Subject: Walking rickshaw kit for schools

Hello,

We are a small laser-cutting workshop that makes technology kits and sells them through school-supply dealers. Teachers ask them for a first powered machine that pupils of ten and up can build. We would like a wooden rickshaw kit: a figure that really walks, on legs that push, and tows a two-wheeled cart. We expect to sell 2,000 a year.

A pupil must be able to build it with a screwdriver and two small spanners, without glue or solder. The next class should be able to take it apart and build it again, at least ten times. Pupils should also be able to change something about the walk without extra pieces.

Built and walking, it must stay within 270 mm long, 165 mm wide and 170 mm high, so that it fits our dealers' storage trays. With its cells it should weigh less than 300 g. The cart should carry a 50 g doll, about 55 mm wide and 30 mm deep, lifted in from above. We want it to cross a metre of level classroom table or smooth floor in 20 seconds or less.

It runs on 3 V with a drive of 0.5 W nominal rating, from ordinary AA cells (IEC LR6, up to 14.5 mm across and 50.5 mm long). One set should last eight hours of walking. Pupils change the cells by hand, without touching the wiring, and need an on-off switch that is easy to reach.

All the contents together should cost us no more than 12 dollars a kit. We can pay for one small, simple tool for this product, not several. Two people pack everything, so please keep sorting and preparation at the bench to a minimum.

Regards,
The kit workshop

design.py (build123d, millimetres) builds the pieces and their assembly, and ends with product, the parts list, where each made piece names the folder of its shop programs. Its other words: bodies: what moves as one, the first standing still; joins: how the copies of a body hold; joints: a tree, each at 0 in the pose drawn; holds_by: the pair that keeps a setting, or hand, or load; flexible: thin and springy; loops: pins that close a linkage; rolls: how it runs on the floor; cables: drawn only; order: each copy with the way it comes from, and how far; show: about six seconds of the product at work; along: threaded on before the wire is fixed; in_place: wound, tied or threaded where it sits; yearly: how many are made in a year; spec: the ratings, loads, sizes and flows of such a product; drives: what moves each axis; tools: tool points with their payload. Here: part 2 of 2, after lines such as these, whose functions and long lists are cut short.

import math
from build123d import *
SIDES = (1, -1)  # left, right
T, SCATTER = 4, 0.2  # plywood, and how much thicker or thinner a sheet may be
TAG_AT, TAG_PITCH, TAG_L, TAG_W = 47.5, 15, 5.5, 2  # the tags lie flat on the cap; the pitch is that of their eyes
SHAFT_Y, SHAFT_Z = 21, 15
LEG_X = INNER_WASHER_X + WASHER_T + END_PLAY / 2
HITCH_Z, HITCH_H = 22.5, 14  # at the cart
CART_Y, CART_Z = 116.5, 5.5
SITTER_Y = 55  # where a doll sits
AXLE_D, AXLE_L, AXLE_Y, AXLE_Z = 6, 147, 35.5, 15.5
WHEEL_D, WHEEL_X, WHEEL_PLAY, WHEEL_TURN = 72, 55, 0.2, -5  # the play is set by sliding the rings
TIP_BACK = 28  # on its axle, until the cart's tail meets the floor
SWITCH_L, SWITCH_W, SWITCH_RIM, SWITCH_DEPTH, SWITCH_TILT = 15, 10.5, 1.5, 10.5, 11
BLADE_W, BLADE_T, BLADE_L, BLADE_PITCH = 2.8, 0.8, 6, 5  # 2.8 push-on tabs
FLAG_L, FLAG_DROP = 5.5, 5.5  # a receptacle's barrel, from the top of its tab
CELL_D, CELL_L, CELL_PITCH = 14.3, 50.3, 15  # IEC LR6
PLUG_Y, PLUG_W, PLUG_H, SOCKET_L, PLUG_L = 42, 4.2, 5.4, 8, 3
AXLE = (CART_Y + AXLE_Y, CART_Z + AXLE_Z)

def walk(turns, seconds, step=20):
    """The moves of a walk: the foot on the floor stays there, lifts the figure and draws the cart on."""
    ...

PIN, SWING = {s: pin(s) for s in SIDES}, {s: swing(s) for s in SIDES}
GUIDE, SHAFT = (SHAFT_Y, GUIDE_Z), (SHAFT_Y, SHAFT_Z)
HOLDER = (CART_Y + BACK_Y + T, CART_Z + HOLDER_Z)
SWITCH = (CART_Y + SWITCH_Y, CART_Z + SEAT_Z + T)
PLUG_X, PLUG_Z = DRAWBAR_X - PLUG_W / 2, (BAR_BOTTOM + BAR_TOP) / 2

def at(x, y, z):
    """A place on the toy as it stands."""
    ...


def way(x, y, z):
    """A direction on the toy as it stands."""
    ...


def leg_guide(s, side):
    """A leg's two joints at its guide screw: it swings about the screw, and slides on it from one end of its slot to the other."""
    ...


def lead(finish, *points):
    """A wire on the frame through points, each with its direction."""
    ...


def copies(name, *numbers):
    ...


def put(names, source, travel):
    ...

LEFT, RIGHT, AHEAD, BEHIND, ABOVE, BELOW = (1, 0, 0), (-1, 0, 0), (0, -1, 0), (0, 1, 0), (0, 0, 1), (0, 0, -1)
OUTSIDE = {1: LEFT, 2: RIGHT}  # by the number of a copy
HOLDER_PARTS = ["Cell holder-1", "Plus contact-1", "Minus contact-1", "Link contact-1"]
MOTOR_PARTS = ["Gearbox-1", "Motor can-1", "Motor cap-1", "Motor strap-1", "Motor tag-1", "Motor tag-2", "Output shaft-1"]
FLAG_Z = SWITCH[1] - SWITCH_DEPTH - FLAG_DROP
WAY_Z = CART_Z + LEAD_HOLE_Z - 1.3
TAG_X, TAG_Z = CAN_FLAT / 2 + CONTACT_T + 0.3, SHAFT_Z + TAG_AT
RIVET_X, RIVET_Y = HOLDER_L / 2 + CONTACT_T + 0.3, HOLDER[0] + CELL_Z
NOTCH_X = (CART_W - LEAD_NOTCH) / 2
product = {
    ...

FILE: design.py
    "joints": [
        {"name": "cart axle", "type": "hinge", "on": "axle", "moves": "frame", "at": at(0, *AXLE), "axis": LEFT,
         "range": [-TIP_BACK, 0]},  # the dowel itself turns all round; the range is the frame's pitch, from a foot on the floor to the cart's tail on it
        {"name": "crank", "type": "hinge", "on": "frame", "moves": "crankshaft", "at": at(0, *SHAFT), "axis": LEFT},
        *leg_guide(1, "left"),
        *leg_guide(-1, "right"),
        *[{"name": f"{side} wheel", "type": "hinge", "on": "axle", "moves": f"{side} wheel", "at": at(s * (WHEEL_X + T / 2), *AXLE), "axis": LEFT}
          for s, side in zip(SIDES, ("left", "right"))],
        {"name": "switch", "type": "hinge", "on": "frame", "moves": "rocker", "at": at(0, SWITCH[0], SWITCH[1] + SWITCH_RIM / 2), "axis": way(*AHEAD),
         "range": [0, 2 * SWITCH_TILT], "holds_by": ["Switch rocker-1", "Switch housing-1"]},
    ],
    "loops": [{"between": [f"{side} leg", "crankshaft"], "at": at(s * (LEG_X + T / 2), *PIN[s]), "axis": LEFT}  # each leg's pivot, on its crank pin
              for s, side in zip(SIDES, ("left", "right"))],
    # One foot carries 0.8 N of the toy's weight; on the 11 mm throw that asks 0.009 N m of the crank.
    "drives": [{"joint": "crank", "by": ["Gearbox-1", "Output shaft-1"], "rated": 0.02, "peak": 0.04, "speed": 540}],  # at 3 V: 90 rpm, half the 6 V torque
    "rolls": {"along": AHEAD, "wheels": [["left wheel", "Wheel-1"], ["right wheel", "Wheel-2"]]},
    "tools": [{"on": "Seat-1", "at": at(0, CART_Y + SITTER_Y, SWITCH[1]), "payload_kg": 0.05}],
    # One rail: two AA cells, 3 V; 0.25 A walking, 0.5 A stalled. No driver, brake, sensor or fuse; the rocker switch (3 A) is the stop.
    # Plus: holder, red lead, switch, red lead, plug, red lead, rear motor tag. Minus: holder, black lead, plug, black lead, front motor tag.
    # The cells are changed by hand from behind; the holder, its screws and its leads stay where they are.
    # The leads are 26 AWG, and cross no moving joint
    "cables": [
        lead("red pvc", ((RIVET_X, RIVET_Y, HOLDER[1] + CELL_PITCH / 2), (0, -0.6, -1)), ((NOTCH_X, HOLDER[0], HOLDER[1] + 0.7), AHEAD), ((NOTCH_X, HOLDER[0] - T, HOLDER[1] + 0.7), AHEAD),
             ((22, 158, 29), (-0.5, -1, 0)), ((7, 147, 25.5), (-1, -0.5, -0.5)), ((0, SWITCH[0] + FLAG_L, FLAG_Z), AHEAD)),
        lead("red pvc", ((-BLADE_PITCH, SWITCH[0] - FLAG_L, FLAG_Z), AHEAD), ((-0.7, CART_Y + T / 2, WAY_Z), AHEAD), ((PLUG_X - 1, 98, HITCH_Z - 1), AHEAD),
             ((PLUG_X, 72, 28), (0, -1, 0.45)), ((PLUG_X, PLUG_Y + SOCKET_L + PLUG_L, PLUG_Z - 1), AHEAD)),
        lead("black pvc", ((RIVET_X, RIVET_Y, HOLDER[1] - CELL_PITCH / 2), (0, -0.6, 1)), ((NOTCH_X, HOLDER[0], HOLDER[1] - 0.7), AHEAD), ((NOTCH_X, HOLDER[0] - T, HOLDER[1] - 0.7), AHEAD),
             ((24, 154, 26.5), (-0.4, -1, 0)), ((7, 133, 23), (-1, -1, -0.1)),
             ((0.7, CART_Y + T, WAY_Z), AHEAD), ((0.7, CART_Y, WAY_Z), AHEAD), ((PLUG_X + 0.5, 98, HITCH_Z + 1), AHEAD), ((PLUG_X, 72, 30.2), (0, -1, 0.45)),
             ((PLUG_X, PLUG_Y + SOCKET_L + PLUG_L, PLUG_Z + 1), AHEAD)),
        lead("red pvc", ((PLUG_X, PLUG_Y, PLUG_Z + 1), AHEAD), ((PLUG_X - 0.6, 36, 44), (0, -0.15, 1)), ((TAG_X, SHAFT_Y + TAG_PITCH / 2, TAG_Z), (0, -0.4, 1))),
        lead("black pvc", ((PLUG_X, PLUG_Y, PLUG_Z - 1), AHEAD), ((PLUG_X - 0.6, 34.6, 42), (0, -0.3, 1)), ((PLUG_X + 1.3, SHAFT_Y, 51.5), AHEAD),
             ((TAG_X, SHAFT_Y - TAG_PITCH / 2, TAG_Z), ABOVE)),
    ],
    "order": [
        *[{"group": f"flank {n}", "steps": [
            {"put": [f"Guide screw-{n}"]},
            put(f"Washer-{n + 10}", out, 32),
            put(f"Flank-{n}", out, 32),
            put(f"Washer-{n + 12}", out, 27),
            put(f"Lock nut-{n + 2}", out, 27)]} for n, out in OUTSIDE.items()],
        *[{"group": f"crank {n}", "steps": [
            {"put": [f"Crank-{n}"]},
            put(f"Lock nut-{n + 6}", out, 6),
            put(f"Crank pin-{n}", OUTSIDE[3 - n], 34)]} for n, out in OUTSIDE.items()],
        {"group": "backrest", "steps": [
            {"put": ["Backrest-1"]},
            put(HOLDER_PARTS, BEHIND, 20),
            put(copies("Holder screw", 1, 2), BEHIND, 27),
            put(copies("Washer", 23, 24), AHEAD, 8),
            put(copies("Lock nut", 11, 12), AHEAD, 8)]},
        {"group": "seat", "steps": [
            {"put": ["Seat-1"]},
            put(["Switch housing-1", "Switch rocker-1"], ABOVE, 20),
            put("Switch ring-1", BELOW, 14),
            put(copies("Receptacle", 1, 2), BELOW, 8)]},
        {"put": ["@flank 1"]},
        put(copies("Motor screw", 1, 2), LEFT, 50),
        put("Drawbar-1", RIGHT, 45),
        *[put(copies("Washer", k, k + 1), RIGHT, 40) for k in (3, 1)],
        put(MOTOR_PARTS, RIGHT, 48),
        *[put(copies("Washer", k, k + 1), RIGHT, 20) for k in (5, 7)],
        put("Drawbar-2", RIGHT, 20),
        put("@flank 2", RIGHT, 20),
        put(copies("Washer", 9, 10), RIGHT, 10),
        put("Cart front-1", BEHIND, 12),
        put(copies("Body ring", 3, 4), BEHIND, 8),
        put("Chest-1", AHEAD, 25),
        put(copies("Body ring", 1, 2), AHEAD, 8),
        put(copies("Lock nut", 1, 2), RIGHT, 10),  # drawn tight only now that cart front and chest hold the four plates in line
        *[step for n, out in OUTSIDE.items() for step in (put(f"@crank {n}", out, 12), put(f"Hub screw-{n}", out, 20))],
        *[put(names, out, 28) for n, out in OUTSIDE.items()
          for names in (f"Nut spacer-{n}", f"Spacer-{n}", f"Spacer-{n + 2}", copies("Washer", n + 14, n + 18), f"Leg-{n}",
                        copies("Washer", n + 16, n + 20), copies("Lock nut", n + 4, n + 8))],
        put("Floor-1", BEHIND, 12),
        put("@seat", BEHIND, 12),
        put(copies("Cart ring", 1, 2), AHEAD, 8),
        put("@backrest", BEHIND, 12),
        put("Socket-1", ABOVE, 12),
        put("Plug-1", BEHIND, 8),
        {"put": ["Cable tie-1"], "in_place": "tied"},
        *[step for n, out in OUTSIDE.items()
          for step in (put(f"Cart side-{n}", out, 12), put([*copies("Cart ring", 2 * n + 1, 2 * n + 2), f"Body ring-{n + 4}"], out, 8))],
        put("Roof-1", ABOVE, 12),
        put(copies("Cart ring", 7, 8), ABOVE, 8),
        put("Axle-1", LEFT, AXLE_L),
        *[put(name, out, 40) for n, out in OUTSIDE.items()
          for name in (f"Axle ring-{n}", f"Axle ring-{n + 2}", f"Hub disc-{n}", f"Wheel-{n}", f"Hub disc-{n + 2}", f"Axle ring-{n + 4}")],
        put("Hat-1", ABOVE, 15),
        put("Hat ring-1", ABOVE, 10),
        put(copies("Cell", 1, 2), BEHIND, 20),  # last, when no tool is near the motor's tags
    ],
    "show": [
        {"move": {"switch": 2 * SWITCH_TILT}, "seconds": 0.5},
        *walk(turns=4, seconds=5),
        {"move": {"switch": 0}, "seconds": 0.5},
    ],
    "spec": {"grams": 240, "volts": 3, "watts": 0.5, "run_hours": 8},
}
